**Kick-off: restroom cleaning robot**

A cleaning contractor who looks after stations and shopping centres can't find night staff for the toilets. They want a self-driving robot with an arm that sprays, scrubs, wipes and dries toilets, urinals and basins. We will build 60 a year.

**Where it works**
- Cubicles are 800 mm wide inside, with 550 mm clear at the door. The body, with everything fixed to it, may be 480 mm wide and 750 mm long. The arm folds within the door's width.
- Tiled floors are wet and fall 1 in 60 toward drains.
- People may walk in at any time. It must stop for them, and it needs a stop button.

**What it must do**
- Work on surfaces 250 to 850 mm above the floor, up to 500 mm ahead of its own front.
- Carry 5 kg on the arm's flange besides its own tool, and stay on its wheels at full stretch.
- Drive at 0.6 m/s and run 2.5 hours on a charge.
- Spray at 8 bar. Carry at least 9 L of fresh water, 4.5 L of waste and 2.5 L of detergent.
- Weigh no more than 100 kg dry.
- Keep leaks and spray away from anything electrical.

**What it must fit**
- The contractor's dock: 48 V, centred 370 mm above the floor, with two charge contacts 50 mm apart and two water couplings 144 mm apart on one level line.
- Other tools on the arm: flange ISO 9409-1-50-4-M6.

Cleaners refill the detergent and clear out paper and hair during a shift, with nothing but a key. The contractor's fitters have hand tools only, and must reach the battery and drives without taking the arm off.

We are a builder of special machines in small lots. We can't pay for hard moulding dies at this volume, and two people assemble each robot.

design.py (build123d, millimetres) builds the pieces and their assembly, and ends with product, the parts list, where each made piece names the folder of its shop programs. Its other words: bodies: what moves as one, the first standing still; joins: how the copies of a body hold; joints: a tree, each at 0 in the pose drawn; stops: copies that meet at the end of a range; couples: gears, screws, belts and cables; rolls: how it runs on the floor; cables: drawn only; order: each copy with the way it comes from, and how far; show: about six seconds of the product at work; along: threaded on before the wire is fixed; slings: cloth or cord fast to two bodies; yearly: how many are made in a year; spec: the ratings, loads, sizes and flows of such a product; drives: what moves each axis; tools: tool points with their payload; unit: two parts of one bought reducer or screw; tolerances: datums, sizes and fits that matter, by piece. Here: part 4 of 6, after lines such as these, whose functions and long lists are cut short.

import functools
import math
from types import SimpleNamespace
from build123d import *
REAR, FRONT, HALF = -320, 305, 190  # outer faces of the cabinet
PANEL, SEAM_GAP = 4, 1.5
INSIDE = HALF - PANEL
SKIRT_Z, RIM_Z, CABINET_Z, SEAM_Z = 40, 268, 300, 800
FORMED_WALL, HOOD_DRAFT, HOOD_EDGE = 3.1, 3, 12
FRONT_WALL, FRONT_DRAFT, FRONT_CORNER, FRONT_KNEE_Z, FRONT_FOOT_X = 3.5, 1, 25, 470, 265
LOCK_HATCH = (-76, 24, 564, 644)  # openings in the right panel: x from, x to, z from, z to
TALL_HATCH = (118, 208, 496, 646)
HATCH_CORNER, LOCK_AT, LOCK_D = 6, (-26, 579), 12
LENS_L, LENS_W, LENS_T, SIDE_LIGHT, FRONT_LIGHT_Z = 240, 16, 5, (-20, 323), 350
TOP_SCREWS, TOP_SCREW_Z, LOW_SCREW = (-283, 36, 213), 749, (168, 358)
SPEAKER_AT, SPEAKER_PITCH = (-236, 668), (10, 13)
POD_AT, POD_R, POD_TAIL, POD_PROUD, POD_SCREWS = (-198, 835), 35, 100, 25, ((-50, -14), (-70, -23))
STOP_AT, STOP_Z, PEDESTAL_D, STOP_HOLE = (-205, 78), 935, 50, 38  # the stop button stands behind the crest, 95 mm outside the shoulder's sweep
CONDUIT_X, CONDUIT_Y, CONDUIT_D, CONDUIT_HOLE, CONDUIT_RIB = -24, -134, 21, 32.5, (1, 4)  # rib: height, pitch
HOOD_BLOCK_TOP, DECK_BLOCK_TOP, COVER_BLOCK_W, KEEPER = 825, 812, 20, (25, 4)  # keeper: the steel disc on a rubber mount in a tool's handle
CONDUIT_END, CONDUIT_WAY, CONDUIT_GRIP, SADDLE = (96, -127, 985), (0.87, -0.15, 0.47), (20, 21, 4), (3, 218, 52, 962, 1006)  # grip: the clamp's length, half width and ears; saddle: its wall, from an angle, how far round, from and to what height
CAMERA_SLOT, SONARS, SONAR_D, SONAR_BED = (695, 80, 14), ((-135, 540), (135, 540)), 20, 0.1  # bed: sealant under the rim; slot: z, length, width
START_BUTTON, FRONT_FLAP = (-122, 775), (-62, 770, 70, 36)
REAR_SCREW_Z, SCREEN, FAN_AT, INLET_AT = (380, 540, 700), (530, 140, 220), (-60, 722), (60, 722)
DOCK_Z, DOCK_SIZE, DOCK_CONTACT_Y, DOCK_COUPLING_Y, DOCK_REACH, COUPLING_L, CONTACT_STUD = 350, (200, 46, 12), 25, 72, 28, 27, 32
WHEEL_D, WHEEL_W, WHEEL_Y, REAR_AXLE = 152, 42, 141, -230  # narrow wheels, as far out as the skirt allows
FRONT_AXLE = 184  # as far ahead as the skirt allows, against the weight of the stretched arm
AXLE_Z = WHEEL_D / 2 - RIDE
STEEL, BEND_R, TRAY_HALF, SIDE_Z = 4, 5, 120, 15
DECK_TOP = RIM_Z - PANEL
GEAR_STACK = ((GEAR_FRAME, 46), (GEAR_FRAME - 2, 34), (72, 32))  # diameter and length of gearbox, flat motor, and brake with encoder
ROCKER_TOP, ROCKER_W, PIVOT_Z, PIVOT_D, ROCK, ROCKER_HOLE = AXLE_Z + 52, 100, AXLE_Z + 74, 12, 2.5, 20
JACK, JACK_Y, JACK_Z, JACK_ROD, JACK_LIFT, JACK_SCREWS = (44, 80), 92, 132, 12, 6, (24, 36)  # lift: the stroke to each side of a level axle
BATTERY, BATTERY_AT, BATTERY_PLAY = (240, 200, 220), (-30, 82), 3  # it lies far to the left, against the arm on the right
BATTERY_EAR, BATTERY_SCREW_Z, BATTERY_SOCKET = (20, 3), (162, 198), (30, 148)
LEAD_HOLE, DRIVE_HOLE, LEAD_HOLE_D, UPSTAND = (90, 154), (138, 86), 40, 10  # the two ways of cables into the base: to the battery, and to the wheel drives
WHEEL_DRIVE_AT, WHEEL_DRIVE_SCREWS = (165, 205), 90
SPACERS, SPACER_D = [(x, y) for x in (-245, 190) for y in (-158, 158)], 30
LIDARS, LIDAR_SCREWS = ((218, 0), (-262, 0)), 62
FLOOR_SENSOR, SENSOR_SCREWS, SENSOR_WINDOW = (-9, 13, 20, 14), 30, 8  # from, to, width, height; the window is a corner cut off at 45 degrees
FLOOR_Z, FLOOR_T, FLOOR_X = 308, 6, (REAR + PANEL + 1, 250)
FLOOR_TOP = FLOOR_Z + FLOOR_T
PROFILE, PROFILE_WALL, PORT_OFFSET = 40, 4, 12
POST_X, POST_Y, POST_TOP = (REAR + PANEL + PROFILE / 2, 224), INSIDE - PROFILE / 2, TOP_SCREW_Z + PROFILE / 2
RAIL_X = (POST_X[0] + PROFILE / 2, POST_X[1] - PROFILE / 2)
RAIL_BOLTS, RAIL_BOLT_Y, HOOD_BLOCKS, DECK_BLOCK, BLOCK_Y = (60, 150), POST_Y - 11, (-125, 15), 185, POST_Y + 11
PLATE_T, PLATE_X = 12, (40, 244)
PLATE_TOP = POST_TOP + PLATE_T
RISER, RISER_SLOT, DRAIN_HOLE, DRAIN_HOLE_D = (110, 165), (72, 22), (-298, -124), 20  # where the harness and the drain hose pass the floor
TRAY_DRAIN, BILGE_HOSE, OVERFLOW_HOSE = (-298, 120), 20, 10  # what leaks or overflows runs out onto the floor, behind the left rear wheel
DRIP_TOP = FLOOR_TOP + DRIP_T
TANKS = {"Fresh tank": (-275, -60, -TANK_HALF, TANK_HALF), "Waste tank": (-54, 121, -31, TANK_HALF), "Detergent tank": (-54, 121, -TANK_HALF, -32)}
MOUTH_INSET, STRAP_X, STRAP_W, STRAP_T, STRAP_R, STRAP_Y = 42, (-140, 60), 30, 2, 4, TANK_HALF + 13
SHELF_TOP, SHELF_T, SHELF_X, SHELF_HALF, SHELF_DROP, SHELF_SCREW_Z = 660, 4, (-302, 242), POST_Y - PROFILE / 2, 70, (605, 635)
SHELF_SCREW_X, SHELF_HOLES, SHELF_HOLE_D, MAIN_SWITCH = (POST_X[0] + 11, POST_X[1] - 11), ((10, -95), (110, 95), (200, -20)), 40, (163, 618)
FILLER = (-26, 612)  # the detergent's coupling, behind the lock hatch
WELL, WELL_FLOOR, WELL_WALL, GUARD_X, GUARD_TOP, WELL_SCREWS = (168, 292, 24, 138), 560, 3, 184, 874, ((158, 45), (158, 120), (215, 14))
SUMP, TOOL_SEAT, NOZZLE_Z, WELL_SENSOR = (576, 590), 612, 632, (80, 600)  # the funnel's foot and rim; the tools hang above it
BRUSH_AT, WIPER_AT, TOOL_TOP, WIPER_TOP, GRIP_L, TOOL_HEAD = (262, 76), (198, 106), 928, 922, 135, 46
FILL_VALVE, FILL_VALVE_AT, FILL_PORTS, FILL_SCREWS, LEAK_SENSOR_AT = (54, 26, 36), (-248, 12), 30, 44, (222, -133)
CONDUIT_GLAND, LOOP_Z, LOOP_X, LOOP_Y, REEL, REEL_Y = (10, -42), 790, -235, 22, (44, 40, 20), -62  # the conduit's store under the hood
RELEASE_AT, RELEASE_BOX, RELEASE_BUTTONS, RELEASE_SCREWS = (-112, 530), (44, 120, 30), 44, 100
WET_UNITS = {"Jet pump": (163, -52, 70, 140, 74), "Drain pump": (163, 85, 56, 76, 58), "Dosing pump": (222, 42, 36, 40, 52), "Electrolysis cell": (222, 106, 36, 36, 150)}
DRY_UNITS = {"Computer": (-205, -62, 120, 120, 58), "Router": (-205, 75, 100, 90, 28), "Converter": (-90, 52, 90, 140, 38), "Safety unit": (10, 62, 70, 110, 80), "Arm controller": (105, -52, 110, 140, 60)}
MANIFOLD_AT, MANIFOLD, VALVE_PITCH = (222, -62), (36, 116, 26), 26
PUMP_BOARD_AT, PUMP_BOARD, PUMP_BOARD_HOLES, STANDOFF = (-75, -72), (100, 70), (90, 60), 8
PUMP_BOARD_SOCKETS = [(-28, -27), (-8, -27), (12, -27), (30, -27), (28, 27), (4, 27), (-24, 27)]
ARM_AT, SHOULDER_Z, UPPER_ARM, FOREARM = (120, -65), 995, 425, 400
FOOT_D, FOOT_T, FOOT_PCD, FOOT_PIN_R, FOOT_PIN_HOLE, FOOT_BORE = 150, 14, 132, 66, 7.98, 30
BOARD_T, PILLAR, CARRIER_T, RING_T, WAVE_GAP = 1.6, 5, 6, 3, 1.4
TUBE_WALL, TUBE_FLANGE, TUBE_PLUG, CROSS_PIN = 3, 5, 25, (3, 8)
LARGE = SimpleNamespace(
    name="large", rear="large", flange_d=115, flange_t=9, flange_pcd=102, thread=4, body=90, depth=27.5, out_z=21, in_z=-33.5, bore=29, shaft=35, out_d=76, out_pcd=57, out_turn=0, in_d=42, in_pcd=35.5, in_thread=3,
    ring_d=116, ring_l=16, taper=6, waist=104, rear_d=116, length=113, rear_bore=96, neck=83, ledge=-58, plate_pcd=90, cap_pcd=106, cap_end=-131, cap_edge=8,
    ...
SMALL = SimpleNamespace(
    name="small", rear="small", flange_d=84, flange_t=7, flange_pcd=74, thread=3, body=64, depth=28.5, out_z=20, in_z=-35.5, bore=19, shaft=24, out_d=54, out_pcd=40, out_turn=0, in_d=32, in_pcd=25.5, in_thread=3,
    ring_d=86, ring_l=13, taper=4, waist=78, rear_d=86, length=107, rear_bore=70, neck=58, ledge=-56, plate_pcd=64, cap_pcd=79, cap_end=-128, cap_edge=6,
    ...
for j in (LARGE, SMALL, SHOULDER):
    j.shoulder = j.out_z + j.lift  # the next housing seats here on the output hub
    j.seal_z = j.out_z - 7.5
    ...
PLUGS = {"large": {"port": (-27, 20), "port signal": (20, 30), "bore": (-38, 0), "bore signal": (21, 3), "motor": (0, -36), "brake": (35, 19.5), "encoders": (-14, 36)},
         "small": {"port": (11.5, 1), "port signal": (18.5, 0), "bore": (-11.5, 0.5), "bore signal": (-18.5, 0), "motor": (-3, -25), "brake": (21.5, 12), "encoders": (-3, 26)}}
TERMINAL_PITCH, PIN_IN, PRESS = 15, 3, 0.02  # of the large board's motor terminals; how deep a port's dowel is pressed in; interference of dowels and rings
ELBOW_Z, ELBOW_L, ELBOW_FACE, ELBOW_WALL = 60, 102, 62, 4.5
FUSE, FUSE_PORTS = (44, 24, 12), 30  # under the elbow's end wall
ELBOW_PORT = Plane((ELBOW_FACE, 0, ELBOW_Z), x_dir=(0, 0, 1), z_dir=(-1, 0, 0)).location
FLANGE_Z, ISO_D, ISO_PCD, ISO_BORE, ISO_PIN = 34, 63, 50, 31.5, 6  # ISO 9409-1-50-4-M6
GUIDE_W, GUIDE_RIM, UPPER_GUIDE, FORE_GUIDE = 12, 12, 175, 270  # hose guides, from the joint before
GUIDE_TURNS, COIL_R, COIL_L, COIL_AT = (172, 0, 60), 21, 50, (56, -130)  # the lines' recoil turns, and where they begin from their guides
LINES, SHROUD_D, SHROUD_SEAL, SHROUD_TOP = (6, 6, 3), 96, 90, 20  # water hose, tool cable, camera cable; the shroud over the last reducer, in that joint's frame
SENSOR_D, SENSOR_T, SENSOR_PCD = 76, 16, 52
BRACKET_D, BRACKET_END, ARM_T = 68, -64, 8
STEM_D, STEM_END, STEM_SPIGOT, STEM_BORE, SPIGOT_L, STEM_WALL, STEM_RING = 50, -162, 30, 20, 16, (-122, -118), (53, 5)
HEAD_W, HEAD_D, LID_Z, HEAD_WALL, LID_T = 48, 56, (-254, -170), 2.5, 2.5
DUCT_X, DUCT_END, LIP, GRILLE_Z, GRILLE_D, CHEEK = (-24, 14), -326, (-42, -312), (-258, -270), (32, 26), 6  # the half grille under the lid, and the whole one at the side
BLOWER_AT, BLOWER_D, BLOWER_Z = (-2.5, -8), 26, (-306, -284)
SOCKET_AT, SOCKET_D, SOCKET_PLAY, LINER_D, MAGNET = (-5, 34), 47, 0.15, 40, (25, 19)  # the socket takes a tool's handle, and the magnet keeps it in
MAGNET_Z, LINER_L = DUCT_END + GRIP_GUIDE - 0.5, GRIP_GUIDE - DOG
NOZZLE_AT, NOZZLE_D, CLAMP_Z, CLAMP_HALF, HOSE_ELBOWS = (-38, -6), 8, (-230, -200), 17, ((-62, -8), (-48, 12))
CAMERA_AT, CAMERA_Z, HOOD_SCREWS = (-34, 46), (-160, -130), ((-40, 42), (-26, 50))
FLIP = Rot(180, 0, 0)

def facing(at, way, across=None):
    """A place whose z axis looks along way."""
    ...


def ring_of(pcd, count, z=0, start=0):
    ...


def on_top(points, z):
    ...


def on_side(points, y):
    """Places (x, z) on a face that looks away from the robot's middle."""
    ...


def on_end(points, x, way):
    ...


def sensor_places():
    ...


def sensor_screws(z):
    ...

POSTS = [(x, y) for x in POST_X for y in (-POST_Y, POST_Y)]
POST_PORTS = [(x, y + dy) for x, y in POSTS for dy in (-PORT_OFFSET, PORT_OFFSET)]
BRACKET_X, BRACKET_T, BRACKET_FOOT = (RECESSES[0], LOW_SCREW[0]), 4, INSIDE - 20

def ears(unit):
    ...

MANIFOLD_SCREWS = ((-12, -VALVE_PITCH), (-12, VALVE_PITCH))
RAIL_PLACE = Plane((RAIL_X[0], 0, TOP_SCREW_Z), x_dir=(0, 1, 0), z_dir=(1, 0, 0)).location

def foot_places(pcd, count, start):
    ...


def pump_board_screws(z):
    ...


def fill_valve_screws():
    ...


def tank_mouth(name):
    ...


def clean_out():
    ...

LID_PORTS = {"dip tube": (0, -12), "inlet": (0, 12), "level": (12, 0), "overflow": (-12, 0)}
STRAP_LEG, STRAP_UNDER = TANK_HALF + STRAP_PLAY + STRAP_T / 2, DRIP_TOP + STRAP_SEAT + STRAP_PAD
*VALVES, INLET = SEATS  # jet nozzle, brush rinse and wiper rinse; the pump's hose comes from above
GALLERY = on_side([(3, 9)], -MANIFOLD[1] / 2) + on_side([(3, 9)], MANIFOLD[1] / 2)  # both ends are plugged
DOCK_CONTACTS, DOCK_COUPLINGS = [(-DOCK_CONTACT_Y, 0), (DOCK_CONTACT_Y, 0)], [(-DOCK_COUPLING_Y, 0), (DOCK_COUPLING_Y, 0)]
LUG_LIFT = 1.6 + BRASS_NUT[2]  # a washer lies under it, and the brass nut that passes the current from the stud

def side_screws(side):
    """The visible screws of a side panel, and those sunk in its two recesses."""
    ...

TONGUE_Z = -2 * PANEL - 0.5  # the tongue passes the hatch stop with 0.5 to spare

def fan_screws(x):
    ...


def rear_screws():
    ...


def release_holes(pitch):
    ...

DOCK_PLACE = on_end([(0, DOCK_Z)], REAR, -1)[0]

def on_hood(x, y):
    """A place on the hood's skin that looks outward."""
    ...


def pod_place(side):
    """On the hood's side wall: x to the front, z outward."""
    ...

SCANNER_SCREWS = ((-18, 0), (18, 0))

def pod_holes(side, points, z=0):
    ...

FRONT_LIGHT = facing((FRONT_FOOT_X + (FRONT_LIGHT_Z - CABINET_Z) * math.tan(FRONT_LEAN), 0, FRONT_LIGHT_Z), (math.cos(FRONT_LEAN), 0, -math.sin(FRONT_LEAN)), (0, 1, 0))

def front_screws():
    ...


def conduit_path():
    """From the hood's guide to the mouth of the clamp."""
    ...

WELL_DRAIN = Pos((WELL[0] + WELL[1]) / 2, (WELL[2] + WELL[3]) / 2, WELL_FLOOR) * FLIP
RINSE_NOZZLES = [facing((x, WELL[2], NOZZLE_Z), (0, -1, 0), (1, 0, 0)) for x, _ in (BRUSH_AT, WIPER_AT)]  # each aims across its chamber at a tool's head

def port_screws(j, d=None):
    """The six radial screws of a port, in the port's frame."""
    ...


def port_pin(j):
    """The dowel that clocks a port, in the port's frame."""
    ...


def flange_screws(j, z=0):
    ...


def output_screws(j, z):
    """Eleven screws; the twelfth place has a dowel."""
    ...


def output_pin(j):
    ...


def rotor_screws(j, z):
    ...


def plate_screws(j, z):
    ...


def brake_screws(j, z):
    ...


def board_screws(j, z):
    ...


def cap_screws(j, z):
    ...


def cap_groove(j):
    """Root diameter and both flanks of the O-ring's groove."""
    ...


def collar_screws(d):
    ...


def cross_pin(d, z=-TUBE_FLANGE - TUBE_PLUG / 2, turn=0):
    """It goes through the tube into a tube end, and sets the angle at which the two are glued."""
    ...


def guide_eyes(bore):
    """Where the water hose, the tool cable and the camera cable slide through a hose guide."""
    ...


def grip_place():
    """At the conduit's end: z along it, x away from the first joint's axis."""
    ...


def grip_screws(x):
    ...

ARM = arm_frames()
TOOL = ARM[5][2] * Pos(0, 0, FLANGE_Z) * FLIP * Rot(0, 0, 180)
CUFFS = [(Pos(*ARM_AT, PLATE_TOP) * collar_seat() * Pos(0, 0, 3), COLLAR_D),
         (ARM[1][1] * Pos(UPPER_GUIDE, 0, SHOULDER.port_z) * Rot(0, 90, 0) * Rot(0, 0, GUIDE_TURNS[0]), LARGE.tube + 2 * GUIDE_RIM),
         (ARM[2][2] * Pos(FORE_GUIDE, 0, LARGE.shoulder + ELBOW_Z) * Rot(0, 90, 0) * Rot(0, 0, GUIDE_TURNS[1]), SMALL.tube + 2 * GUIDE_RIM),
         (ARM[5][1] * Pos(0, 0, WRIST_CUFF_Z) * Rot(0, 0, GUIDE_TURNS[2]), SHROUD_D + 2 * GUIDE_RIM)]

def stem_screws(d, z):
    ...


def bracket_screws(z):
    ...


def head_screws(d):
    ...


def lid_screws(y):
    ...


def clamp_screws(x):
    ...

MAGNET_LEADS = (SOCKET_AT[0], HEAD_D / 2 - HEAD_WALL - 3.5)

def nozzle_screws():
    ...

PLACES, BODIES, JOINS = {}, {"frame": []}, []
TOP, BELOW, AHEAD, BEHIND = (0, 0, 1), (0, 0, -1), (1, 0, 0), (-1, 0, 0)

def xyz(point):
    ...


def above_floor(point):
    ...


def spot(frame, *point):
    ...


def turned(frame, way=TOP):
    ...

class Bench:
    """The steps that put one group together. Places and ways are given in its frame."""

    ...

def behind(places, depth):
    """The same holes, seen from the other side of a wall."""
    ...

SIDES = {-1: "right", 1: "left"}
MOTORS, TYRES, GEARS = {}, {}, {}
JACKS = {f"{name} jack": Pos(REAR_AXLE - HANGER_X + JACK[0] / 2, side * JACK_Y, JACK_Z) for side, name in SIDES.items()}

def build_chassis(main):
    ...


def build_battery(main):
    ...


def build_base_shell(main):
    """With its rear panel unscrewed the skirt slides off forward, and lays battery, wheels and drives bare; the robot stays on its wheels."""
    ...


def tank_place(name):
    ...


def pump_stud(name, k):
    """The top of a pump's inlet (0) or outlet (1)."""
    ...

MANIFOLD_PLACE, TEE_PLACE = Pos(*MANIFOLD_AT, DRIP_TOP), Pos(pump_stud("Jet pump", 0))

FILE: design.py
def build_wet_room(main):
    frame = Bench("cabinet frame")
    floor = frame.put("Cabinet floor")
    frame.put("Riser grommet", snap=floor)
    for x, y in POSTS:
        frame.put("Front post" if x > 0 else "Rear post", Pos(x, y, FLOOR_TOP))
    frame.screws("ISO4762", 6, 20, behind(on_top(POST_PORTS, FLOOR_TOP), FLOOR_T))
    for place in (Pos(x, 0, 0) * Rot(0, 0, turn) for x in BRACKET_X for turn in (0, 180)):
        frame.put("Panel bracket", place)
    frame.screws("ISO4762", 4, 10, on_top([(x, y) for x in BRACKET_X for y in (-BRACKET_FOOT, BRACKET_FOOT)], FLOOR_TOP + BRACKET_T))
    for place in sensor_places():
        frame.put("Floor sensor", place, BELOW)
    frame.screws("ISO4762", 3, 8, sensor_screws(-3))
    main.take(frame, TOP)
    main.screws("ISO4762", 8, 25, on_top(SPACERS, FLOOR_TOP))
    tray = main.put("Drip tray", travel=470)
    for name, at in (("Standpipe", DRAIN_HOLE), ("Tray drain", TRAY_DRAIN)):
        main.put(name, Pos(*at, DRIP_TOP), glue=tray)
    for name in TANKS:
        tank = main.put(name, tank_place(name), travel=470, rests=tray)
        main.put("Waste lid" if name == "Waste tank" else "Tank lid", tank_place(name) * tank_mouth(name), travel=470, press=tank)
    main.put("Clean-out plug", tank_place("Waste tank") * clean_out(), press="Waste tank-1")
    for x in STRAP_X:
        strap = Bench(f"strap at {x}")
        band = strap.put("Tank strap", Pos(x, 0, 0))
        strap.put("Strap pad", Pos(x, 0, STRAP_UNDER) * FLIP, travel=250, glue=band)
        main.take(strap, TOP, 470)
    main.screws("ISO4762", 4, 10, on_top([(x, y) for x in STRAP_X for y in (-STRAP_Y, STRAP_Y)], DRIP_TOP + STRAP_T))
    for name, unit in WET_UNITS.items():
        main.put(name, Pos(*unit[:2], DRIP_TOP), travel=470)
        main.screws("ISO4762", 4, 10, on_top(ears(unit), DRIP_TOP + 3))
    main.put("Dosing tee", TEE_PLACE, press="Jet pump-1")
    main.put("Liquid sensor", Pos(*LEAK_SENSOR_AT, DRIP_TOP), travel=470, glue=tray)
    valves = Bench("valve block", frame=MANIFOLD_PLACE)
    valves.put("Manifold")
    valves.put("Push-in fitting", Pos(*INLET, MANIFOLD[2]))
    for place in GALLERY:
        valves.put("Screw plug", place)
    for place in on_top(VALVES, MANIFOLD[2]):
        valves.put("Valve", place)
    main.take(valves, TOP, 470)
    main.screws("ISO4762", 4, 35, [MANIFOLD_PLACE * p for p in on_top(MANIFOLD_SCREWS, MANIFOLD[2])])


SWITCH_PLACE, FILLER_PLACE = on_side([MAIN_SWITCH, FILLER], -SHELF_HALF)
GLAND_PLACE, FILL_PLACE, WELL_SENSOR_PLACE = Pos(*CONDUIT_GLAND, SHELF_TOP), Pos(*FILL_VALVE_AT, SHELF_TOP - SHELF_T), on_end([WELL_SENSOR], WELL[0], -1)[0]


def build_dry_room(main):
    shelf = Bench("shelf")
    sheet = shelf.put("Electronics shelf")
    for place in on_top(SHELF_HOLES, SHELF_TOP):
        shelf.put("Large grommet", place, snap=sheet)
    for name, unit in DRY_UNITS.items():
        shelf.put(name, Pos(*unit[:2], SHELF_TOP))
        shelf.screws("ISO4762", 4, 10, on_top(ears(unit), SHELF_TOP + 3))
    for place in pump_board_screws(SHELF_TOP):
        shelf.put("Standoff", place)
    shelf.put("Pump board", Pos(*PUMP_BOARD_AT, SHELF_TOP + STANDOFF))
    shelf.screws("ISO4762", 3, 6, pump_board_screws(SHELF_TOP + STANDOFF + BOARD_T))
    shelf.panel_unit("Main switch", "Panel nut M22", SWITCH_PLACE, SHELF_T)
    shelf.put("Switch boot", SWITCH_PLACE, (0, 1, 0), press="Main switch-1")
    shelf.panel_unit("Filler coupling", "Panel nut M16", FILLER_PLACE, SHELF_T)
    shelf.panel_unit("Conduit fitting", "Panel nut M25", GLAND_PLACE, SHELF_T)
    shelf.put("Fill valve", FILL_PLACE, BELOW)
    shelf.screws("ISO4762", 4, 10, fill_valve_screws())
    main.take(shelf, TOP, 190)
    for side in SIDES:
        for x in SHELF_SCREW_X:
            main.screws("ISO4762", 4, 10, behind(on_side([(x, z) for z in SHELF_SCREW_Z], side * SHELF_HALF), SHELF_T), out=(math.copysign(60, x), 0, 0))
        main.put("Top rail", Pos(0, side * POST_Y, 0) * RAIL_PLACE * Rot(0, 0, 90 - 90 * side), TOP)
    ports = [(y, TOP_SCREW_Z + dz) for y in (-POST_Y, POST_Y) for dz in (-PORT_OFFSET, PORT_OFFSET)]
    for x, way in zip(RAIL_X, (-1, 1)):
        main.screws("ISO4762", 6, 20, on_end(ports, x, way), lift=PROFILE_WALL)
    plate = main.put("Arm plate")
    main.put("Plate grommet", Pos(*ARM_AT, PLATE_TOP), snap=plate)
    main.screws("ISO4762", 6, 25, on_top([p for p in POST_PORTS if p[0] > 0], PLATE_TOP))
    bolts = on_top([(x, y) for x in RAIL_BOLTS for y in (-RAIL_BOLT_Y, RAIL_BOLT_Y)], PLATE_TOP)
    main.screws("ISO4762", 6, 65, bolts)
    for place in behind(bolts, PLATE_T + PROFILE):
        main.put("Washer M6", place, travel=20)
        main.put("Lock nut M6", place * Pos(0, 0, 1.6), travel=20)
    for place in foot_places(2 * FOOT_PIN_R, 2, 0):
        main.put("Dowel 8x20", place * Pos(0, 0, -10), press=plate)
    main.put("Arm foot", Pos(*ARM_AT, PLATE_TOP))
    main.screws("ISO4762", 8, 25, foot_places(FOOT_PCD, 4, 45), lift=FOOT_T)
    well = Bench("rinse well")
    basin = well.put("Rinse well")
    well.put("Drain fitting", WELL_DRAIN)
    main.take(well, TOP, 270)
    main.screws("ISO4762", 4, 12, on_top(WELL_SCREWS, PLATE_TOP + 4))
    for place in RINSE_NOZZLES:
        main.put("Rinse nozzle", place, travel=40)
    main.put("Liquid sensor", WELL_SENSOR_PLACE, travel=30, glue=basin)


STOP_PLACE, FITTING_PLACE = Pos(*STOP_AT, STOP_Z), on_hood(CONDUIT_X, CONDUIT_Y)


def build_top_covers(main):
    deck = Bench("deck cover")
    skin = deck.put("Deck cover")
    for side in SIDES:
        deck.put("Deck block", Pos(DECK_BLOCK, side * BLOCK_Y, PLATE_TOP) * Rot(0, 0, 90 - 90 * side), BELOW, glue=skin)
    main.take(deck, TOP, 170)
    for side in SIDES:
        main.screws("TAPPING", 4.2, 65, behind([Pos(DECK_BLOCK, side * BLOCK_Y, POST_TOP)], PROFILE), out=(0, 60 * side, 0))
    main.put("Sleeve collar", Pos(*ARM_AT, PLATE_TOP), travel=110)
    main.screws("ISO4762", 4, 10, [Pos(*ARM_AT, PLATE_TOP) * p for p in collar_screws(LARGE.port_d + 8)])
    hood = Bench("hood")
    skin = hood.put("Hood")
    for x in HOOD_BLOCKS:
        for side in SIDES:
            hood.put("Hood block", Pos(x, side * BLOCK_Y, POST_TOP) * Rot(0, 0, 90 - 90 * side), BELOW, glue=skin)
    hood.put("Stop pedestal", glue=skin)
    hood.unit([("Stop button", STOP_PLACE, None), ("Stop button head", STOP_PLACE, None)], turned(STOP_PLACE))
    hood.put("Panel nut M22", behind([STOP_PLACE], PANEL)[0])
    hood.panel_unit("Conduit guide", "Panel nut M32", FITTING_PLACE, FORMED_WALL)
    for name in SIDES.values():
        hood.put(f"{name.title()} seam strip", way=BELOW, glue=skin)
    hood.put("Water bar", glue=skin)
    for side, name in SIDES.items():
        hood.put("Side scanner", pod_place(side))
        hood.screws("ISO4762", 3, 8, behind(pod_holes(side, SCANNER_SCREWS), FORMED_WALL))
        hood.put(f"{name.title()} pod", pod_place(side))
        hood.screws("TAPPING", 2.9, 9.5, behind(pod_holes(side, POD_SCREWS), FORMED_WALL))
    main.take(hood, [(-130, 0, 0), (0, 0, 170)])
    for side in SIDES:
        main.screws("TAPPING", 4.2, 50, behind(on_top([(x, side * BLOCK_Y) for x in HOOD_BLOCKS], POST_TOP), PROFILE), out=(0, 60 * side, 0))


LINKS = ["frame", "shoulder", "upper arm", "forearm", "wrist 1", "wrist 2", "tool"]


def joint_bodies(n):
    """The bodies of joint n's housing and output: the first two joints turn their housing."""
    return (LINKS[n + 1], LINKS[n]) if n < 2 else (LINKS[n], LINKS[n + 1])


def rear_of(j):
    """The name of the pieces that a joint takes behind its ledge, and their place."""
    return j.rear.title(), Pos(0, 0, j.ledge - {"large": LARGE, "small": SMALL}[j.rear].ledge)


def build_joint(n):
    """Its output encoder is zeroed on the bench, against the dowels of hub and port. Both rings pull off, so that every wear part can be changed."""
    (j, case, out), (fixed, moving), name = ARM[n], joint_bodies(n), f"J{n + 1}"
    size, (rear, shift), rotor, turn = j.name.title(), rear_of(j), f"{name} rotor", case.inverse() * out
    joint = Bench(name, fixed, case, "class 12.9")
    housing = joint.put(f"{size} housing")
    stator = joint.put(f"{size} stator", travel=70, glue=housing)
    gear = Bench(f"{name} gear", rotor, case, joint.grade)
    _, output, wave = gear.unit([(f"{size} reducer", Pos(), fixed), (f"{size} reducer output", turn, moving), (f"{size} reducer input", Pos(), rotor)], TOP)
    shaft = gear.put(f"{size} rotor shaft", way=BELOW)
    gear.screws("ISO4762", j.in_thread, j.rotor_screw, rotor_screws(j, j.seat_z))
    MOTORS[name], GEARS[name] = [stator, gear.put(f"{size} rotor", way=BELOW, glue=shaft)], [wave, output]
    _, inner = gear.unit([(f"{rear} bearing outer ring", Pos(0, 0, j.bearing_z), fixed), (f"{rear} bearing inner ring", Pos(0, 0, j.bearing_z), rotor)], BELOW)
    joint.take(gear, TOP, 110)
    joint.screws("ISO4762", j.thread, j.flange_screw, flange_screws(j, j.flange_t))
    hub = Bench(f"{name} hub", moving, out)
    flange = hub.put("Tool flange" if n == 5 else f"{size} output hub")
    hub.dowel(j.out_pin, output_pin(j) * FLIP, j.out_pin[1] / 2, flange)
    if n < 5:
        hub.dowel(j.port_pin, Pos(0, 0, j.shoulder) * port_pin(j), PIN_IN, flange)
    hub.put(f"{size} lip seal", Pos(0, 0, j.seal_z), BELOW, press=flange)
    hollow = hub.put(f"{size} hollow shaft", way=BELOW, glue=flange)
    joint.take(hub, TOP, 150)
    joint.screws("ISO4762", j.thread, j.out_screw, [turn * p for p in output_screws(j, j.out_z + j.web)], moving)
    back = Bench(f"{name} bearing plate", fixed, case)
    back.put(f"{rear} bearing plate", shift)
    back.put(f"{rear} wave washer", Pos(0, 0, j.bearing_z - WAVE_GAP))
    joint.take(back, BELOW, 70)
    joint.screws("ISO4762", 3, 10, plate_screws(j, j.ledge - j.plate_flange))
    joint.unit([(f"{rear} brake", shift, fixed), (f"{rear} brake disc", shift, rotor)], BELOW)
    joint.put(f"{rear} motor encoder ring", Pos(0, 0, j.reader_z - 4), BELOW, body=rotor, press=shaft)
    joint.put(f"{rear} encoder reader", shift, BELOW)
    joint.put(f"{rear} output encoder ring", Pos(0, 0, j.reader_z - 7 - RING_T), BELOW, body=moving, press=hollow)
    tail = Bench(f"{name} board carrier", fixed, case)
    carrier = tail.put(f"{rear} board carrier", shift)
    outer, _ = tail.unit([(f"{rear} tail bearing outer ring", Pos(0, 0, j.tail_z), fixed), (f"{rear} tail bearing inner ring", Pos(0, 0, j.tail_z), moving)], TOP)
    JOINS.extend([[inner, shaft, "press"], [outer, carrier, "press"]])
    for place in board_screws(j, j.carrier_z):
        tail.put("Short standoff", place)
    if j is not SMALL:
        tail.put("Bridge pad", Pos(0, 0, j.board_z) * FLIP, glue=carrier)
    joint.take(tail, BELOW)
    joint.screws("ISO4762", 3, j.brake_screw, brake_screws(j, j.carrier_z + 4))
    joint.put(f"{rear} drive board", Pos(0, 0, j.board_z) * FLIP)
    joint.screws("ISO4762", 3, 5, board_screws(j, j.board_z - BOARD_T))
    return joint


def shut_joint(main, n):
    """The caps go on last, when the bus has been plugged from joint to joint."""
    (j, case, _), fixed = ARM[n], joint_bodies(n)[0]
    (rear, shift), cap = rear_of(j), Bench(f"J{n + 1} cap", fixed, case)
    cap.put(f"{rear} cap", shift)
    cap.put(f"{rear} O-ring", Pos(0, 0, sum(cap_groove(j)[1:]) / 2), "opened")
    main.take(cap, -turned(case))
    main.screws("ISO4762", 3, 8, [case * p for p in cap_screws(j, -j.length - 3)], fixed, out=xyz(turned(case) * -40))


def build_link(main, name, j, start, end, cuff):
    """A tube between two ports, with its hose guide."""
    size, link, place = j.name.title(), Bench(f"{name} tube", name), start * Pos(0, 0, -TUBE_FLANGE) * FLIP
    pipe = link.put(f"{name.capitalize()} tube", place)
    guide = link.put(f"{name.capitalize()} hose guide", cuff, turned(end), 280, glue=pipe)
    for port in (start, end):
        plug = link.put(f"{size} tube end", port, glue=pipe)
        link.dowel(CROSS_PIN, port * cross_pin(j.tube)[0], CROSS_PIN[1], pipe)
        link.dowel(j.port_pin, port * port_pin(j), PIN_IN, plug)
    main.take(link, -turned(start))
    return guide


def build_arm(main):
    def shut(j, port, body):
        main.screws("ISO10642", j.port_thread, j.port_screw, [port * p for p in port_screws(j)], body)

    ports = [case * j.port for j, case, _ in ARM]
    hubs = [out * Pos(0, 0, j.shoulder) for j, _, out in ARM]
    main.take(build_joint(0), -turned(hubs[0]))
    shut(LARGE, hubs[0], "frame")
    main.take(build_joint(1), -turned(hubs[1]))
    for place in (hubs[1] * p for p in port_screws(LARGE)):  # the lower ones come in from the side, over the hood
        way = turned(place)
        main.screws("ISO10642", LARGE.port_thread, LARGE.port_screw, [place], "shoulder", out=xyz((240 * way.X, 240 * way.Y, 30)) if way.Z < -0.5 else None)
    main.put("Conduit clamp", way=(-1, -2, 0), body="shoulder", glue="Large housing-1")
    main.put("Conduit cap", way=turned(grip_place(), AHEAD), body="shoulder")
    main.screws("TAPPING", 2.9, 16, grip_screws(CONDUIT_GRIP[2]), "shoulder")
    guides = ["Sleeve collar-1", build_link(main, "upper arm", LARGE, ports[1], ports[2], CUFFS[1][0])]
    shut(LARGE, ports[1], "upper arm")
    main.take(build_joint(2), turned(ports[2]))
    shut(LARGE, ports[2], "upper arm")
    elbow = Bench("elbow", "forearm", hubs[2])
    elbow.put("Wrist fuse", Pos(0, 0, ELBOW_L - ELBOW_WALL) * FLIP, travel=110, glue=elbow.put("Elbow"))
    main.take(elbow, turned(hubs[2]))
    shut(LARGE, hubs[2], "forearm")
    guides.append(build_link(main, "forearm", SMALL, hubs[2] * ELBOW_PORT, ports[3], CUFFS[2][0]))
    shut(SMALL, hubs[2] * ELBOW_PORT, "forearm")
    for n in (3, 4, 5):
        main.take(build_joint(n), turned(ports[n]))
        shut(SMALL, ports[n], LINKS[n])
    guides.append(main.put("Wrist hose guide", CUFFS[3][0], body="wrist 2", glue="Small reducer-3"))
    main.put("Shroud seal", ARM[5][1] * Pos(0, 0, SHROUD_TOP - 5), body="wrist 2", press=guides[-1])
    for n in range(6):
        shut_joint(main, n)
    return guides


def build_tool(main):
    main.put("Dowel 6x12", TOOL * Pos(-ISO_PCD / 2, 0, 7) * FLIP, body="tool")
    main.put("Force sensor", TOOL, -turned(TOOL), body="tool")
    main.screws("ISO4762", 6, 16, [TOOL * p * FLIP for p in ring_of(ISO_PCD, 4, 7 - SENSOR_T, 45)], "tool")
    wrist = Bench("wrist bracket", "tool", TOOL)
    wrist.put("Wrist bracket")
    for name, place in zip(("Hose elbow", "Tool plug"), on_top(HOSE_ELBOWS, BRACKET_END + ARM_T)):
        wrist.put(name, place)
        wrist.put("Panel nut M10", behind([place], ARM_T)[0])
    hood = wrist.put("Camera hood", way=BELOW)
    wrist.screws("TAPPING", 2.9, 16, on_top(HOOD_SCREWS, BRACKET_END + ARM_T))
    wrist.put("Tool camera", Pos(*CAMERA_AT, CAMERA_Z[1]) * Rot(0, 0, 30) * FLIP, glue=hood)
    main.take(wrist, -turned(TOOL))
    main.screws("ISO4762", 5, 16, [TOOL * p for p in bracket_screws(-SENSOR_T - 8)], "tool")
    head = Bench("blower", "tool", TOOL)
    box = head.put("Blower head")
    head.put("Blower", Pos(*BLOWER_AT, BLOWER_Z[0]), [(0, 0, 60), (0, -50, 0)], glue=box)
    head.put("Blower driver", on_side([(0, sum(LID_Z) / 2 - 4)], HEAD_D / 2 - HEAD_WALL)[0] * FLIP, travel=70, glue=box)
    head.put("Tool magnet", Pos(*SOCKET_AT, MAGNET_Z + MAGNET[1]) * FLIP, glue=box)
    head.put("Socket liner", Pos(*SOCKET_AT, DUCT_END), BELOW, glue=box)
    head.put("Blower lid", way=(0, -1, 0))
    head.screws("TAPPING", 2.2, 9.5, lid_screws(-HEAD_D / 2))
    head.put("Nozzle clamp", way=BEHIND)
    head.screws("TAPPING", 2.9, 32, clamp_screws(NOZZLE_AT[0] - 9))
    head.put("Nozzle", Pos(*NOZZLE_AT, CLAMP_Z[1]), travel=70)
    head.screws("TAPPING", 2.9, 13, nozzle_screws())
    head.put("Tool stem")
    head.screws("ISO7380", 4, 16, head_screws(HEAD_W))
    main.take(head, -turned(TOOL))
    main.screws("ISO7380", 4, 25, [TOOL * p for p in stem_screws(BRACKET_D, BRACKET_END + SPIGOT_L / 2)], "tool")


HATCHES = {"lock hatch": LOCK_HATCH, "tall hatch": TALL_HATCH}
LOCK_PLACE = on_side([LOCK_AT], -HALF)[0]


def hinge_place(opening):
    return Pos((opening[0] + opening[1]) / 2, -INSIDE, opening[3])


def build_right_panel(panel, skin):
    panel.put("Speaker", behind(on_side([(SPEAKER_AT[0], SPEAKER_AT[1] - 6)], -HALF), PANEL)[0], glue=skin)
    for (name, opening), catch in zip(HATCHES.items(), ("Hatch stop", "Push latch")):
        panel.put(catch, facing(((opening[0] + opening[1]) / 2, -INSIDE, opening[2]), (0, 1, 0), BEHIND), glue=skin)
        hatch = panel.put(name.capitalize(), way=(0, -1, 0), body=name)
        leaf, arm = panel.unit([("Hinge leaf", hinge_place(opening), "frame"), ("Hinge arm", hinge_place(opening), name)], (0, 1, 0))
        JOINS.extend([[leaf, skin, "glue"], [arm, hatch, "glue"]])
    panel.unit([("Cam lock", LOCK_PLACE, "lock hatch"), ("Cam lock plug", LOCK_PLACE, "lock")], (0, -1, 0))
    panel.put("Panel nut M12", behind([LOCK_PLACE], PANEL)[0], body="lock hatch")
    panel.put("Lock tongue", LOCK_PLACE, (0, 1, 0), body="lock")
    panel.screws("ISO7380", 4, 6, behind([LOCK_PLACE], 2 - TONGUE_Z), "lock")


RELEASE_PLACE, REEL_PLACE = on_end([RELEASE_AT, (REEL_Y, LOOP_Z)], REAR + PANEL, 1)
LUGS = behind([DOCK_PLACE * place for place in on_top(DOCK_CONTACTS, 0)], PANEL + LUG_LIFT)

def build_panels(main):
    rear = Bench("rear panel")
    skin = rear.put("Rear panel")
    rear.put("Screen", on_end([(0, SCREEN[0])], REAR, -1)[0], AHEAD, glue=skin)
    rear.put("Fan", on_end([FAN_AT], REAR + PANEL, 1)[0])
    rear.screws("TAPPING", 4.2, 16, fan_screws(REAR))
    rear.put("Brake release box", RELEASE_PLACE)
    rear.screws("ISO7380", 4, 10, release_holes(RELEASE_SCREWS))
    rear.put("Conduit reel", REEL_PLACE, glue=skin)
    rear.put("Dock block", DOCK_PLACE)
    for place, lug in zip(on_top(DOCK_CONTACTS, 0), LUGS):
        rear.put("Charging contact", DOCK_PLACE * place * Pos(0, 0, DOCK_SIZE[2] - 3))
        washer = rear.put("Washer M6", DOCK_PLACE * place * Pos(0, 0, -PANEL) * FLIP)
        rear.put("Brass nut M6", DOCK_PLACE * place * Pos(0, 0, -PANEL - 1.6) * FLIP)
        rear.put("Cable lug", lug)
        rear.put("Lock nut M6", lug * Pos(0, 0, 1))
        rear.put("Terminal boot", lug * Pos(0, 0, -LUG_LIFT), "opened", press=washer)
    for place in on_top(DOCK_COUPLINGS, DOCK_SIZE[2]):
        rear.panel_unit("Dock coupling", "Panel nut M16", DOCK_PLACE * place, DOCK_SIZE[2] + PANEL)
    main.take(rear, BEHIND)
    main.screws("ISO7380", 4, 10, rear_screws())
    front = Bench("front cover")
    skin = front.put("Front cover")
    front.light(FRONT_LIGHT, FRONT_WALL, skin)
    front.put("Front camera", on_end([(0, CAMERA_SLOT[0])], FRONT - FRONT_WALL, 1)[0], BEHIND, 120, glue=skin)
    for place in on_end(SONARS, FRONT + SONAR_BED, 1):
        front.put("Ultrasonic sensor", place, glue=skin)
    front.panel_unit("Start button", "Panel nut M19", on_end([START_BUTTON], FRONT, 1)[0], FRONT_WALL)
    main.take(front, AHEAD, 100)
    main.screws("ISO7380", 4, 10, front_screws())
    main.put("Well seal", way="poured", glue="Rinse well-1")
    for side, name in SIDES.items():
        panel = Bench(f"{name} panel")
        skin = panel.put(f"{name.title()} panel")
        panel.light(on_side([SIDE_LIGHT], side * HALF)[0], PANEL, skin)
        if side < 0:
            build_right_panel(panel, skin)
        main.take(panel, (0, side, 0))
        main.screws("ISO7380", 4, 10, side_screws(side))
    basket = main.put("Well basket", travel=300, rests="Rinse well-1")
    for name, at, top in (("Brush", BRUSH_AT, TOOL_TOP), ("Wiper", WIPER_AT, WIPER_TOP)):
        tool = Bench(name.lower())
        head = tool.put(f"{name} head", Pos(*at, TOOL_SEAT))
        handle = tool.put(f"{name} handle", Pos(*at, top), glue=head, rests=basket)
        tool.put("Keeper", Pos(*at, top - KEEPER[1]), glue=handle)
        main.take(tool, TOP, 320)


SLEEVES, CUFF_BODIES = ("Shoulder sleeve", "Elbow sleeve", "Wrist sleeve"), ("frame", "upper arm", "forearm", "wrist 2")


def build_robot():
    main = Bench("robot")
    for build in (build_chassis, build_battery, build_base_shell, build_wet_room, build_dry_room, build_top_covers, build_panels):
        build(main)
    guides = build_arm(main)
    build_tool(main)
    # The cuffs are elastic, and are stretched over their guides: "tie"
    cuffs = [main.put(f"{body.capitalize()} cuff", place * Pos(0, 0, -2.5), "opened", body=body, tie=guide) for body, (place, _), guide in zip(CUFF_BODIES, CUFFS, guides)]
    for k, name in enumerate(SLEEVES):
        main.put(name, way="opened", body=("shoulder", "upper arm", "wrist 1")[k], sew=cuffs[k:k + 2])
    return main.steps


ORDER = build_robot()


BLACK, GREY, RED, ORANGE, YELLOW, BLUE, CLEAR_HOSE = "black rubber", "grey plastic", "#c0281e plastic", "#d8641a plastic", "#d9b400 plastic", "#1f4fb4 plastic", "#d8dde0 plastic"


def cable(d, finish, *points):
    """Points are (x, y, z) on the frame, or (body, point). It leaves each end toward the next point."""
    points = [(p[0], Vector(p[1])) if isinstance(p, tuple) and isinstance(p[0], str) else ("frame", Vector(p)) for p in points]
    legs = [(b[1] - a[1]) * (b[1] - a[1]).length for a, b in zip(points, points[1:])]
    ways = [way.normalized() for way in (legs[0], *(a + b for a, b in zip(legs, legs[1:])), legs[-1])]
    return {"d": d, "finish": finish, "through": [[body, above_floor(point), xyz(way)] for (body, point), way in zip(points, ways)]}


def laid(d, finish, *points):
    """The same, but straight from point to point, with bends of three and a half diameters' radius."""
    bodies, at = zip(*[(p[0], Vector(p[1])) if isinstance(p, tuple) and isinstance(p[0], str) else ("frame", Vector(p)) for p in points])
    legs = [b - a for a, b in zip(at, at[1:])]
    ways = [leg.normalized() for leg in legs]
    halves = [0, *((v - u).length / (v + u).length for u, v in zip(ways, ways[1:])), 0]  # tangent of half of each bend
    through = [(bodies[0], at[0], ways[0])]
    for k in range(1, len(legs)):
        r = min(3.5 * d, *(0.99 * legs[i].length / (halves[i] + halves[i + 1] + 1e-9) for i in (k - 1, k)))
        u, v, reach = ways[k - 1], ways[k], r * halves[k]
        middle = [(at[k] + (v - u).normalized() * (math.hypot(r, reach) - r), (u + v).normalized())] if halves[k] > 0.5 else []
        through += [(bodies[k], *p) for p in [(at[k] - u * reach, u), *middle, (at[k] + v * reach, v)][reach < 0.2:]]
    return {"d": d, "finish": finish, "through": [[body, above_floor(point), xyz(way)] for body, point, way in [*through, (bodies[-1], at[-1], ways[-1])]]}


def pair(*points):
    """Two leads side by side."""
    leads = [laid(1.6, finish, *points) for finish in (RED, BLACK)]
    for lead, side in zip(leads, (-0.5, 0.5)):
        lead["through"] = [[body, xyz(Vector(point) + Vector(side, side, side)), way] for body, point, way in lead["through"]]
    return leads


def rising(point, high=24):
    return [point, Vector(point) + Vector(0, 0, high)]


def socket(name, k, high=24):
    x, y, length, _, top = DRY_UNITS[name]
    return rising((x + length / 2 - 10, y + 18 * (k - 2), SHELF_TOP + top), high)


def board_socket(k):
    """The pump board's plugs stand along its two long edges."""
    x, y = PUMP_BOARD_SOCKETS[k]
    return rising((PUMP_BOARD_AT[0] + x, PUMP_BOARD_AT[1] + y, SHELF_TOP + STANDOFF + BOARD_T))


def pump_port(name, k, high=30):
    return rising(pump_stud(name, k), high)


def terminal(k, name="Safety unit"):
    x, y, length, _, high = DRY_UNITS[name]
    return [(x + length / 2 + reach, y + 11 * (k - 3), SHELF_TOP + high - 30) for reach in (6, 24)]


def pump_plug(name):
    x, y, length, width, high = WET_UNITS[name]
    return rising((x, y + width / 3, DRIP_TOP + (high - 6) / 2 + min(length, high - 12) / 2 - 3), 30)


def cell_port(k):
    x, y, _, _, high = WET_UNITS["Electrolysis cell"]
    return rising((Pos(x, y, DRIP_TOP) * ring_of(20, 3, high, 60)[k]).position, 18)


def lid_port(name, port, high=24):
    return rising(spot(tank_place(name) * tank_mouth(name), *LID_PORTS[port], 18), high)


def valve_port(k):
    return rising(spot(MANIFOLD_PLACE, *VALVES[k], MANIFOLD[2] + 52), 20)


def valve_plug(k):
    return [spot(MANIFOLD_PLACE, VALVES[k][0] - reach, VALVES[k][1], MANIFOLD[2] + z) for reach, z in ((10, 30), (18, 34), (24, 70))]


def through_shelf(hole, dx=0, dy=0):
    """Downward through one of the shelf's holes."""
    return [(SHELF_HOLES[hole][0] + dx, SHELF_HOLES[hole][1] + dy, SHELF_TOP + z) for z in (14, -16)]


def down_riser(dx):
    """From under the shelf, down beside the tanks, into the gap under the cabinet."""
    x, y = RISER[0] + dx, RISER[1]
    return [(x, y - 45, 578), (x, y - 2, 535), (x, y - 2, FLOOR_Z - 18)]


def to_drive(dx, dy):
    """Over the upstand of the rim's cable entry, down to a plug of the left wheel drive."""
    return [(DRIVE_HOLE[0] + dx, DRIVE_HOLE[1] + dy, z) for z in (FLOOR_Z - 18, WHEEL_DRIVE_AT[1] + 38)]


def on_body(body, frame, *points):
    return [(body, spot(frame, *point)) for point in points]


def on_board(n, *points):
    """Points (x, y, height) over a drive board's face; below it, the height is negative."""
    (j, case, _), fixed = ARM[n], joint_bodies(n)[0]
    return on_body(fixed, case * Pos(0, 0, j.board_z - BOARD_T) * FLIP, *points)


def from_plug(n, name, x, y, pin=(0, 0)):
    """A lead that rises from an upright plug, crosses the board under the cap, and turns down at x, y."""
    j = ARM[n][0]
    (u, v), high = Vector(PLUGS[j.rear][name]).add(pin).to_tuple()[:2], j.board_z - BOARD_T - j.cap_end - 4
    return on_board(n, (u, v, 0), (u, v, high), (x, y, high))


def from_bus(n, way, k, x, y):
    """Core k of the bus: minus, plus, and the signal cable. The large board's power plugs lie flat."""
    j, side = ARM[n][0], 1 - 2 * k
    (u, v) = PLUGS[j.rear][way]
    if k == 2:
        return from_plug(n, f"{way} signal", x, y)
    if j is SMALL:
        return from_plug(n, way, x, y, (0, 2.5 * side))
    return on_board(n, (u + 20, v + 3.6 * side, 4.3), *[(u + 33, v + 3.6 * side, 4.3)] * (way == "port"), (x, y, 4.3))


# The bus's three cores in each size of joint: diameter, place in the hollow shaft, and place in the board's notch.
CORES = {"large": ((3.3, (-1.4, 1.9), (42, 11.5)), (3.3, (-1.4, -1.9), (42, 8)), (3, (1.8, 0), (42, 4.5))),
         "small": ((1.8, (-0.8, 1), (30, 4.2)), (1.8, (-0.8, -1), (30, 2.2)), (2, (1.3, 0), (30, 6.5)))}


def through_bore(n, k):
    """From the board through the hollow shaft into the hub's pocket."""
    (j, _, out), moving = ARM[n], joint_bodies(n)[1]
    x, y = CORES[j.rear][k][1]
    return [*from_bus(n, "bore", k, x, y), *on_board(n, (x, y, -30)), *on_body(moving, out, (x, -y, j.out_z - 5))]


def through_port(n, k):
    """From the board, past carrier and brake, through the housing's slot to the middle of its port."""
    (j, case, _), fixed = ARM[n], joint_bodies(n)[0]
    _, (u, v), (x, y) = CORES[j.rear][k]
    return [*from_bus(n, "port", k, x, y), *on_board(n, (x, y, -13)), *on_body(fixed, case, (x, -v, sum(j.slot[:2]) / 2 - 4), (j.port_face - j.port_depth / 2 - 1, -v, j.port_z - u))]


def joint_leads(n):
    """Three motor leads, 2.5 mm2 to screw terminals or 0.75 mm2 to a plug, and the leads of brake and encoders."""
    (j, case, _), fixed = ARM[n], joint_bodies(n)[0]
    (u, v), d, x, leads = PLUGS[j.rear]["motor"], 1.6 if j is SMALL else 2.8, j.notch[0] + (2.3 if j is SMALL else 3.2), []
    for k in (-1, 0, 1):
        y = -(d + 0.1) * (k + 3.2)
        start = from_plug(n, "motor", x, y, (3.96 * k, 0)) if j is SMALL else on_board(n, (u + TERMINAL_PITCH * k, v, 8), (x, y, 8))
        end = (x, (d + 0.1) * k, j.brake_z), (min(x, j.stator / 2 - 3.5), (d + 0.1) * k, j.stack_z - j.windings)
        leads.append(laid(d, ORANGE, *start, *on_board(n, (x, y, -13)), *on_body(fixed, case, *end)))
    brake = on_body(fixed, case, (x, 2, j.reader_z - 2), (j.brake_d / 2, 2, j.brake_z - 5))
    encoders = on_body(fixed, case, (x, 0, j.reader_z - 5), (j.brake_seat / 2 + 7.5, 0, j.reader_z - 5))
    return [*leads, laid(1.6, GREY, *from_plug(n, "brake", x, -2), *brake), laid(2, GREY, *from_plug(n, "encoders", x, 0), *encoders)]


def arm_bus(k):
    """The length through a hollow shaft is threaded on the bench and belongs to that joint; its free plugs pass the next housing's slot."""
    (large, (x, y), _), small, finish = CORES["large"][k], CORES["small"][k][0], (BLACK, RED, GREY)[k]
    foot = [*(Vector(p) + Vector(0, 4 * (k - 1), 0) for p in socket("Arm controller", 1, 10)), *((ARM_AT[0] + 2 * x, ARM_AT[1] + 2 * y, z) for z in (POST_TOP - 12, PLATE_TOP + 40))]
    elbow, top = lambda *points: on_body("forearm", ARM[2][2] * Pos(0, 0, LARGE.shoulder), *points), ELBOW_L - ELBOW_WALL - FUSE[2]
    fused = [laid(large, finish, *through_bore(2, k), *elbow(*((-FUSE_PORTS / 2, -2 * y, z) for z in (top - 25, top)))),
             laid(small, finish, *elbow(*((FUSE_PORTS / 2, -y, z) for z in (top, ELBOW_Z + x))), *through_port(3, k)[::-1])]
    return [laid(large, finish, *foot, *through_bore(0, k)[::-1]),
            laid(large, finish, *through_port(0, k), *through_bore(1, k)[::-1]),
            laid(large, finish, *through_port(1, k), *through_port(2, k)[::-1]),
            *(fused if k < 2 else [laid(small, finish, *through_bore(2, k), *elbow((x, -y, ELBOW_Z + x)), *through_port(3, k)[::-1])]),
            *(laid(small, finish, *through_bore(n, k), *through_port(n + 1, k)[::-1]) for n in (3, 4)),
            laid(small, finish, *through_bore(5, k), *on_body("tool", TOOL, (0, 2.2 * (k - 1), 0), (10, 2.2 * (k - 1), -10)))]


def in_conduit(shift=(0, 0, 0)):
    """From the shelf's gland through the loop under the hood, out of the sliding guide, to the clamp on the arm.
    The reel keeps the loop drawn back; it pays out 270 mm, and the base's range asks for 230."""
    path, guide = conduit_path(), Plane(FITTING_PLACE)
    inside = [(*CONDUIT_GLAND, SHELF_TOP + 18), (*CONDUIT_GLAND, LOOP_Z), (LOOP_X, LOOP_Y, LOOP_Z), (LOOP_X, CONDUIT_Y, LOOP_Z), guide.origin - guide.z_dir * ((guide.origin.Z - LOOP_Z) / guide.z_dir.Z), path @ 0]
    run = laid(CONDUIT_D, BLACK, *inside)["through"] + [["frame" if s < 1 else "shoulder", above_floor(path @ s), xyz(path % s)] for s in (0.25, 0.5, 0.75, 1)]
    run.append(["shoulder", above_floor(CONDUIT_END), xyz(path % 1)])
    return [[body, xyz(Vector(point) + Vector(shift) - Vector(way) * Vector(way).dot(Vector(shift))), way] for body, point, way in run]


def recoil(n, k):
    """Four turns beside a link's tube, which give 400 mm of line when the joints ask for it; the thin camera cable has five inside them."""
    (cuff, size), start, r, turns = CUFFS[n], COIL_AT[n - 1] + 7 * (k == 1), COIL_R - 6 * (k == 2), 4 + (k == 2)
    whole, steps, lead = 2 * math.pi * r * turns, 8 * turns - 3, 25
    unrolled = [(0, -lead), (0.3 * lead, -0.3 * lead), *((lead + (whole - 2 * lead) * i / steps, COIL_L * i / steps) for i in range(steps + 1)), (whole - 0.3 * lead, COIL_L + 0.3 * lead), (whole, COIL_L + lead)]
    return on_body(CUFF_BODIES[n], cuff, *((size / 2 - GUIDE_RIM / 2 + COIL_R - r * math.cos(u / r), r * math.sin(u / r), start + z) for u, z in unrolled))


def along_arm(k, finish, *start):
    """The water hose (0), the tool cable (1) or the camera cable (2): from under the shelf through the conduit, under the sleeve, and in a loop to the tool. Each slides in its guides."""
    d, shift, (x, y) = LINES[k], Vector(((0, -3.5, -1), (0, 3, -1), (-3, 0, 3.5))[k]), CONDUIT_GLAND
    eyes = [(cuff * guide_eyes(size - 2 * GUIDE_RIM)[k], body) for (cuff, size), body in zip(CUFFS[1:], CUFF_BODIES[1:])]
    through = lambda n: on_body(eyes[n][1], eyes[n][0], (0, 0, -22), (0, 0, -5), (0, 0, 7))
    way = lambda body, points: [(body, Vector(p) + Vector(0, 0, 7 * (k - 1) * (1 if body == "wrist 1" else -1))) for p in points]
    ends = [[(u, v - reach, BRACKET_END + ARM_T + 9) for reach in (28, 17)] for u, v in HOSE_ELBOWS] + [[(*CAMERA_AT, -110), (*CAMERA_AT, CAMERA_Z[1])]]
    below = laid(d, finish, *start, *((x + shift.X, y + shift.Y, z) for z in (SHELF_TOP - 55, SHELF_TOP)))
    arm = cable(d, finish, *way("shoulder", SHOULDER_WAY), *through(0), *recoil(1, k), *way("upper arm", ELBOW_WAY[:2]), *way("forearm", ELBOW_WAY[2:]), *recoil(2, k), *through(1),
                *way("wrist 1", WRIST_WAY), *through(2), *on_body("tool", TOOL, *WRIST_LOOPS[k], *ends[k]))
    return below | {"through": below["through"] + in_conduit(shift) + arm["through"]}


SHOULDER_WAY = [(122, -129, 995), (150, -121, 996), (176, -98, 1002), (198, -66, 1015), (229, -20, 1018), (258, 12, 1022)]
ELBOW_WAY = [(458, -8, 1061), (506, -44, 1040), (522, -60, 1036), (571, -62, 1023)]
WRIST_WAY = [(760, -65, 883), (789, -19, 871), (807, 13, 852), (830, 36, 830), (860, 43, 810), (892, 32, 786)]
WRIST_LOOPS = ([(-46, 28, -14), (-72, 12, -34), (-100, -12, -40), (-104, -42, -50), (-78, -52, -52)], [(-16, 44, -6), (20, 42, -20), (43, 4, -30), (30, -32, -44), (-12, -44, -52)],
               [(8, 50, -2), (38, 37, -8), (52, 16, -28), (44, 14, -62), (29, 18, -102), (5, 48, -116), (-28, 82, -100), (-46, 69, -89), (-40, 56, -89)])


def conduit():
    """The corrugated conduit, and the reel's cord."""
    (high, pitch), path = CONDUIT_RIB, conduit_path()
    step, r = pitch / 4 / path.length, CONDUIT_D / 2 - 1.5
    helix = [spot(facing(path @ s, path % s, (path % s).cross(Vector(0, 1, 0))) * Rot(0, 0, 90 * k), r, 0, 0) for k, s in enumerate(step * i for i in range(4, round(0.95 / step)))]
    return [{"d": CONDUIT_D - 2 * high, "finish": BLACK, "through": in_conduit()}, cable(3, BLACK, *helix), laid(1.5, GREY, spot(REEL_PLACE, 0, 0, REEL[2]), (LOOP_X - CONDUIT_D / 2, REEL_Y, LOOP_Z))]


def tool_lines():
    end = BRACKET_END - 8
    (x0, y0), (x1, y1), (x, y) = *HOSE_ELBOWS, NOZZLE_AT
    return [cable(6, BLACK, *on_body("tool", TOOL, (x0, y0, end), (x0, y0, end - 25), (x - 6, y, CLAMP_Z[1] + 50), (x, y, CLAMP_Z[1] + 22), (x, y, CLAMP_Z[1] + 10))),
            laid(6, BLACK, *on_body("tool", TOOL, (x1, y1, end), (x1, y1, CLAMP_Z[1] + 10), (-5, y1, CLAMP_Z[1] + 10), (10, HEAD_D / 2 - 10.5, CLAMP_Z[1] + 2))),
            cable(3, GREY, *on_body("tool", TOOL, (-5, 17.5, -230), (-5, 10, -234), (-3, -3, -250), (*BLOWER_AT, -270), (*BLOWER_AT, BLOWER_Z[1]))),
            *pair(*on_body("tool", TOOL, (3, 21, -235), (*MAGNET_LEADS, -248), (MAGNET_LEADS[0], MAGNET_LEADS[1] + 1, MAGNET_Z + MAGNET[1] - 0.5)))]


def wheel_cables(side):
    """From a wheel drive to its two gearmotors, and to the jack on its side."""
    (x, z), top, y, over = WHEEL_DRIVE_AT, AXLE_Z + GEAR_STACK[1][0] / 2, side * 100, SIDE_Z + STEEL + BATTERY[2] + 8
    jack = spot(JACKS[f"{SIDES[side]} jack"], 0, 0, JACK[1])
    return [laid(7, ORANGE, (x - 20, y, z - 38), (x - 20, y, z - 53), (FRONT_AXLE, side * 53, top + 15), (FRONT_AXLE, side * 53, top)),
            laid(7, ORANGE, (x - 55, y, z + 34), (x - 63, y, z + 36), (x - 85, y, over), (-100, side * 75, over), (-152, side * 57, over), (-185, side * 57, 224), (REAR_AXLE, side * 57, 215),
                 *(("rear axle", (REAR_AXLE, side * 60, high)) for high in (ROCKER_TOP + 40, top))),
            laid(4, GREY, (x - 55, side * 92, z + 34), (x - 63, side * 92, z + 36), (x - 85, side * 90, over), (-100, side * 65, over), (-155, side * 48, over), (-178, side * 48, 228), (-205, side * 48, 228), *rising(jack, 26)[::-1])]


def power_cables():
    (x, z), (plug_x, plug_y), plug_z = WHEEL_DRIVE_AT, BATTERY_SOCKET, SIDE_Z + STEEL + BATTERY[2] + 7
    battery = lambda dx, dy: [(plug_x, plug_y + dy, plug_z), (LEAD_HOLE[0] + dx, LEAD_HOLE[1] + dy / 2, plug_z), (LEAD_HOLE[0] + dx, LEAD_HOLE[1] + dy / 2, RIM_Z + UPSTAND + 6)]
    switch = lambda dx: [spot(SWITCH_PLACE, dx, 0, depth) for depth in (-42, -72)]
    contacts = [[spot(lug, 0, y, 3) for y in (16, 44)] for lug in LUGS]
    return [laid(9, ORANGE, *battery(6, 0), (90, 163, FLOOR_Z - 4), (90, 163, 545), (105, 60, 590), *switch(5)[::-1]),
            laid(9, ORANGE, *switch(-5), (110, -60, 615), (20, -95, 615), (20, -95, 720), (30, -70, 775), *socket("Safety unit", 0, 35)[::-1]),
            laid(7, ORANGE, *socket("Safety unit", 1, 23), *socket("Arm controller", 4, 40)[::-1]),
            laid(7, ORANGE, *socket("Safety unit", 3, 23), (102, 95, 763), (102, 95, 610), *down_riser(-8), *to_drive(-8, 7)),
            laid(7, ORANGE, (x + 5, 86, z), (x + 5, -86, z)),
            laid(5, ORANGE, *socket("Safety unit", 4), *socket("Converter", 4, 60)[::-1]),
            *(laid(5, finish, *contact, (-292, y + 40, 410 + 2 * dy), (-285, 125 + dy, 420 + 2 * dy), (-100, 160 + dy, 425), (80, 165 + dy, 425), (80, 165 + dy, FLOOR_Z - 8), *battery(-2, 4 * dy)[::-1])
              for finish, contact, y, dy in zip((BLACK, ORANGE), contacts, (-DOCK_CONTACT_Y, DOCK_CONTACT_Y), (-3, 3))),
            *wheel_cables(-1), *wheel_cables(1)]


def safety_cables():
    """What stops the robot without computer or network, and what frees it."""
    (x, z), (u, v), sensors = WHEEL_DRIVE_AT, SHELF_HOLES[1], sensor_places()
    down = lambda k, dx, dy=-9: [*terminal(k), (u + dx, v + dy, SHELF_TOP + 35), (u + dx, v + dy, 600), *down_riser(14 + dx)]
    plug = lambda k, y: [spot(sensors[k], FLOOR_SENSOR[0] - reach, y, -10) for reach in (0, 14)]
    floor = lambda k, y: [*plug(k, y), (plug(k, y)[1].X, 0.75 * plug(k, y)[1].Y, FLOOR_Z - 4)]
    lidar = lambda k, y: [(LIDARS[k][0] + (2 * k - 1) * reach, y, DECK_TOP + 9) for reach in (23, 50)]
    release = lambda way: [spot(RELEASE_PLACE, 0, way * (RELEASE_BOX[1] / 2 + more), 8) for more in (0, 25)]
    return [laid(3, GREY, *down(5, 0), (175, 110, 280), *lidar(0, 9)[::-1]),
            laid(3, GREY, *lidar(0, -9), (0, -48, 273), *lidar(1, -9)[::-1]),
            laid(3, GREY, *down(6, 4), (120, 125, 296), *floor(0, -5)[::-1]),
            *(laid(3, GREY, *floor(k, 5), *floor(k + 1, -5)[::-1]) for k in range(len(sensors) - 1)),
            laid(4, YELLOW, *terminal(3), (90, 62, 735), (188, -10, 735), (188, -41, 722), (188, -41, SHELF_TOP + 30), terminal(4, "Arm controller")[0]),
            laid(4, YELLOW, *down(4, -5, -12), *to_drive(2, 12)),
            laid(4, YELLOW, (x + 25, 86, z), (x + 25, -86, z)),
            laid(4, YELLOW, *terminal(2), (69, 51, 752), (20, -12, 752), (-121, -29, 735), *terminal(6, "Computer")[::-1]),
            *(laid(3, GREY, (FRONT - 20, y, high), (262, y, high), (255, -10 + y / 30, 565), *(Vector(p) + Vector(0, 0, dz) for p, dz in zip(through_shelf(2, 8, y / 20)[::-1], (-20, 20))), (175, 4 * k, 732), (120, 29 + 11 * k, 728), *terminal(k)[::-1])
              for k, (y, high) in enumerate(SONARS)),
            laid(4, RED, *release(1), (REAR + PANEL + 8, RELEASE_AT[0], 745), (100, -84, 752), *socket("Arm controller", 2, 26)[::-1]),
            laid(4, RED, *release(-1), (DRAIN_HOLE[0] - 4, DRAIN_HOLE[1] + 2, 365), (DRAIN_HOLE[0] - 4, DRAIN_HOLE[1] + 2, 274), (-200, -70, 274), (60, 60, 274), *to_drive(0, 3))]
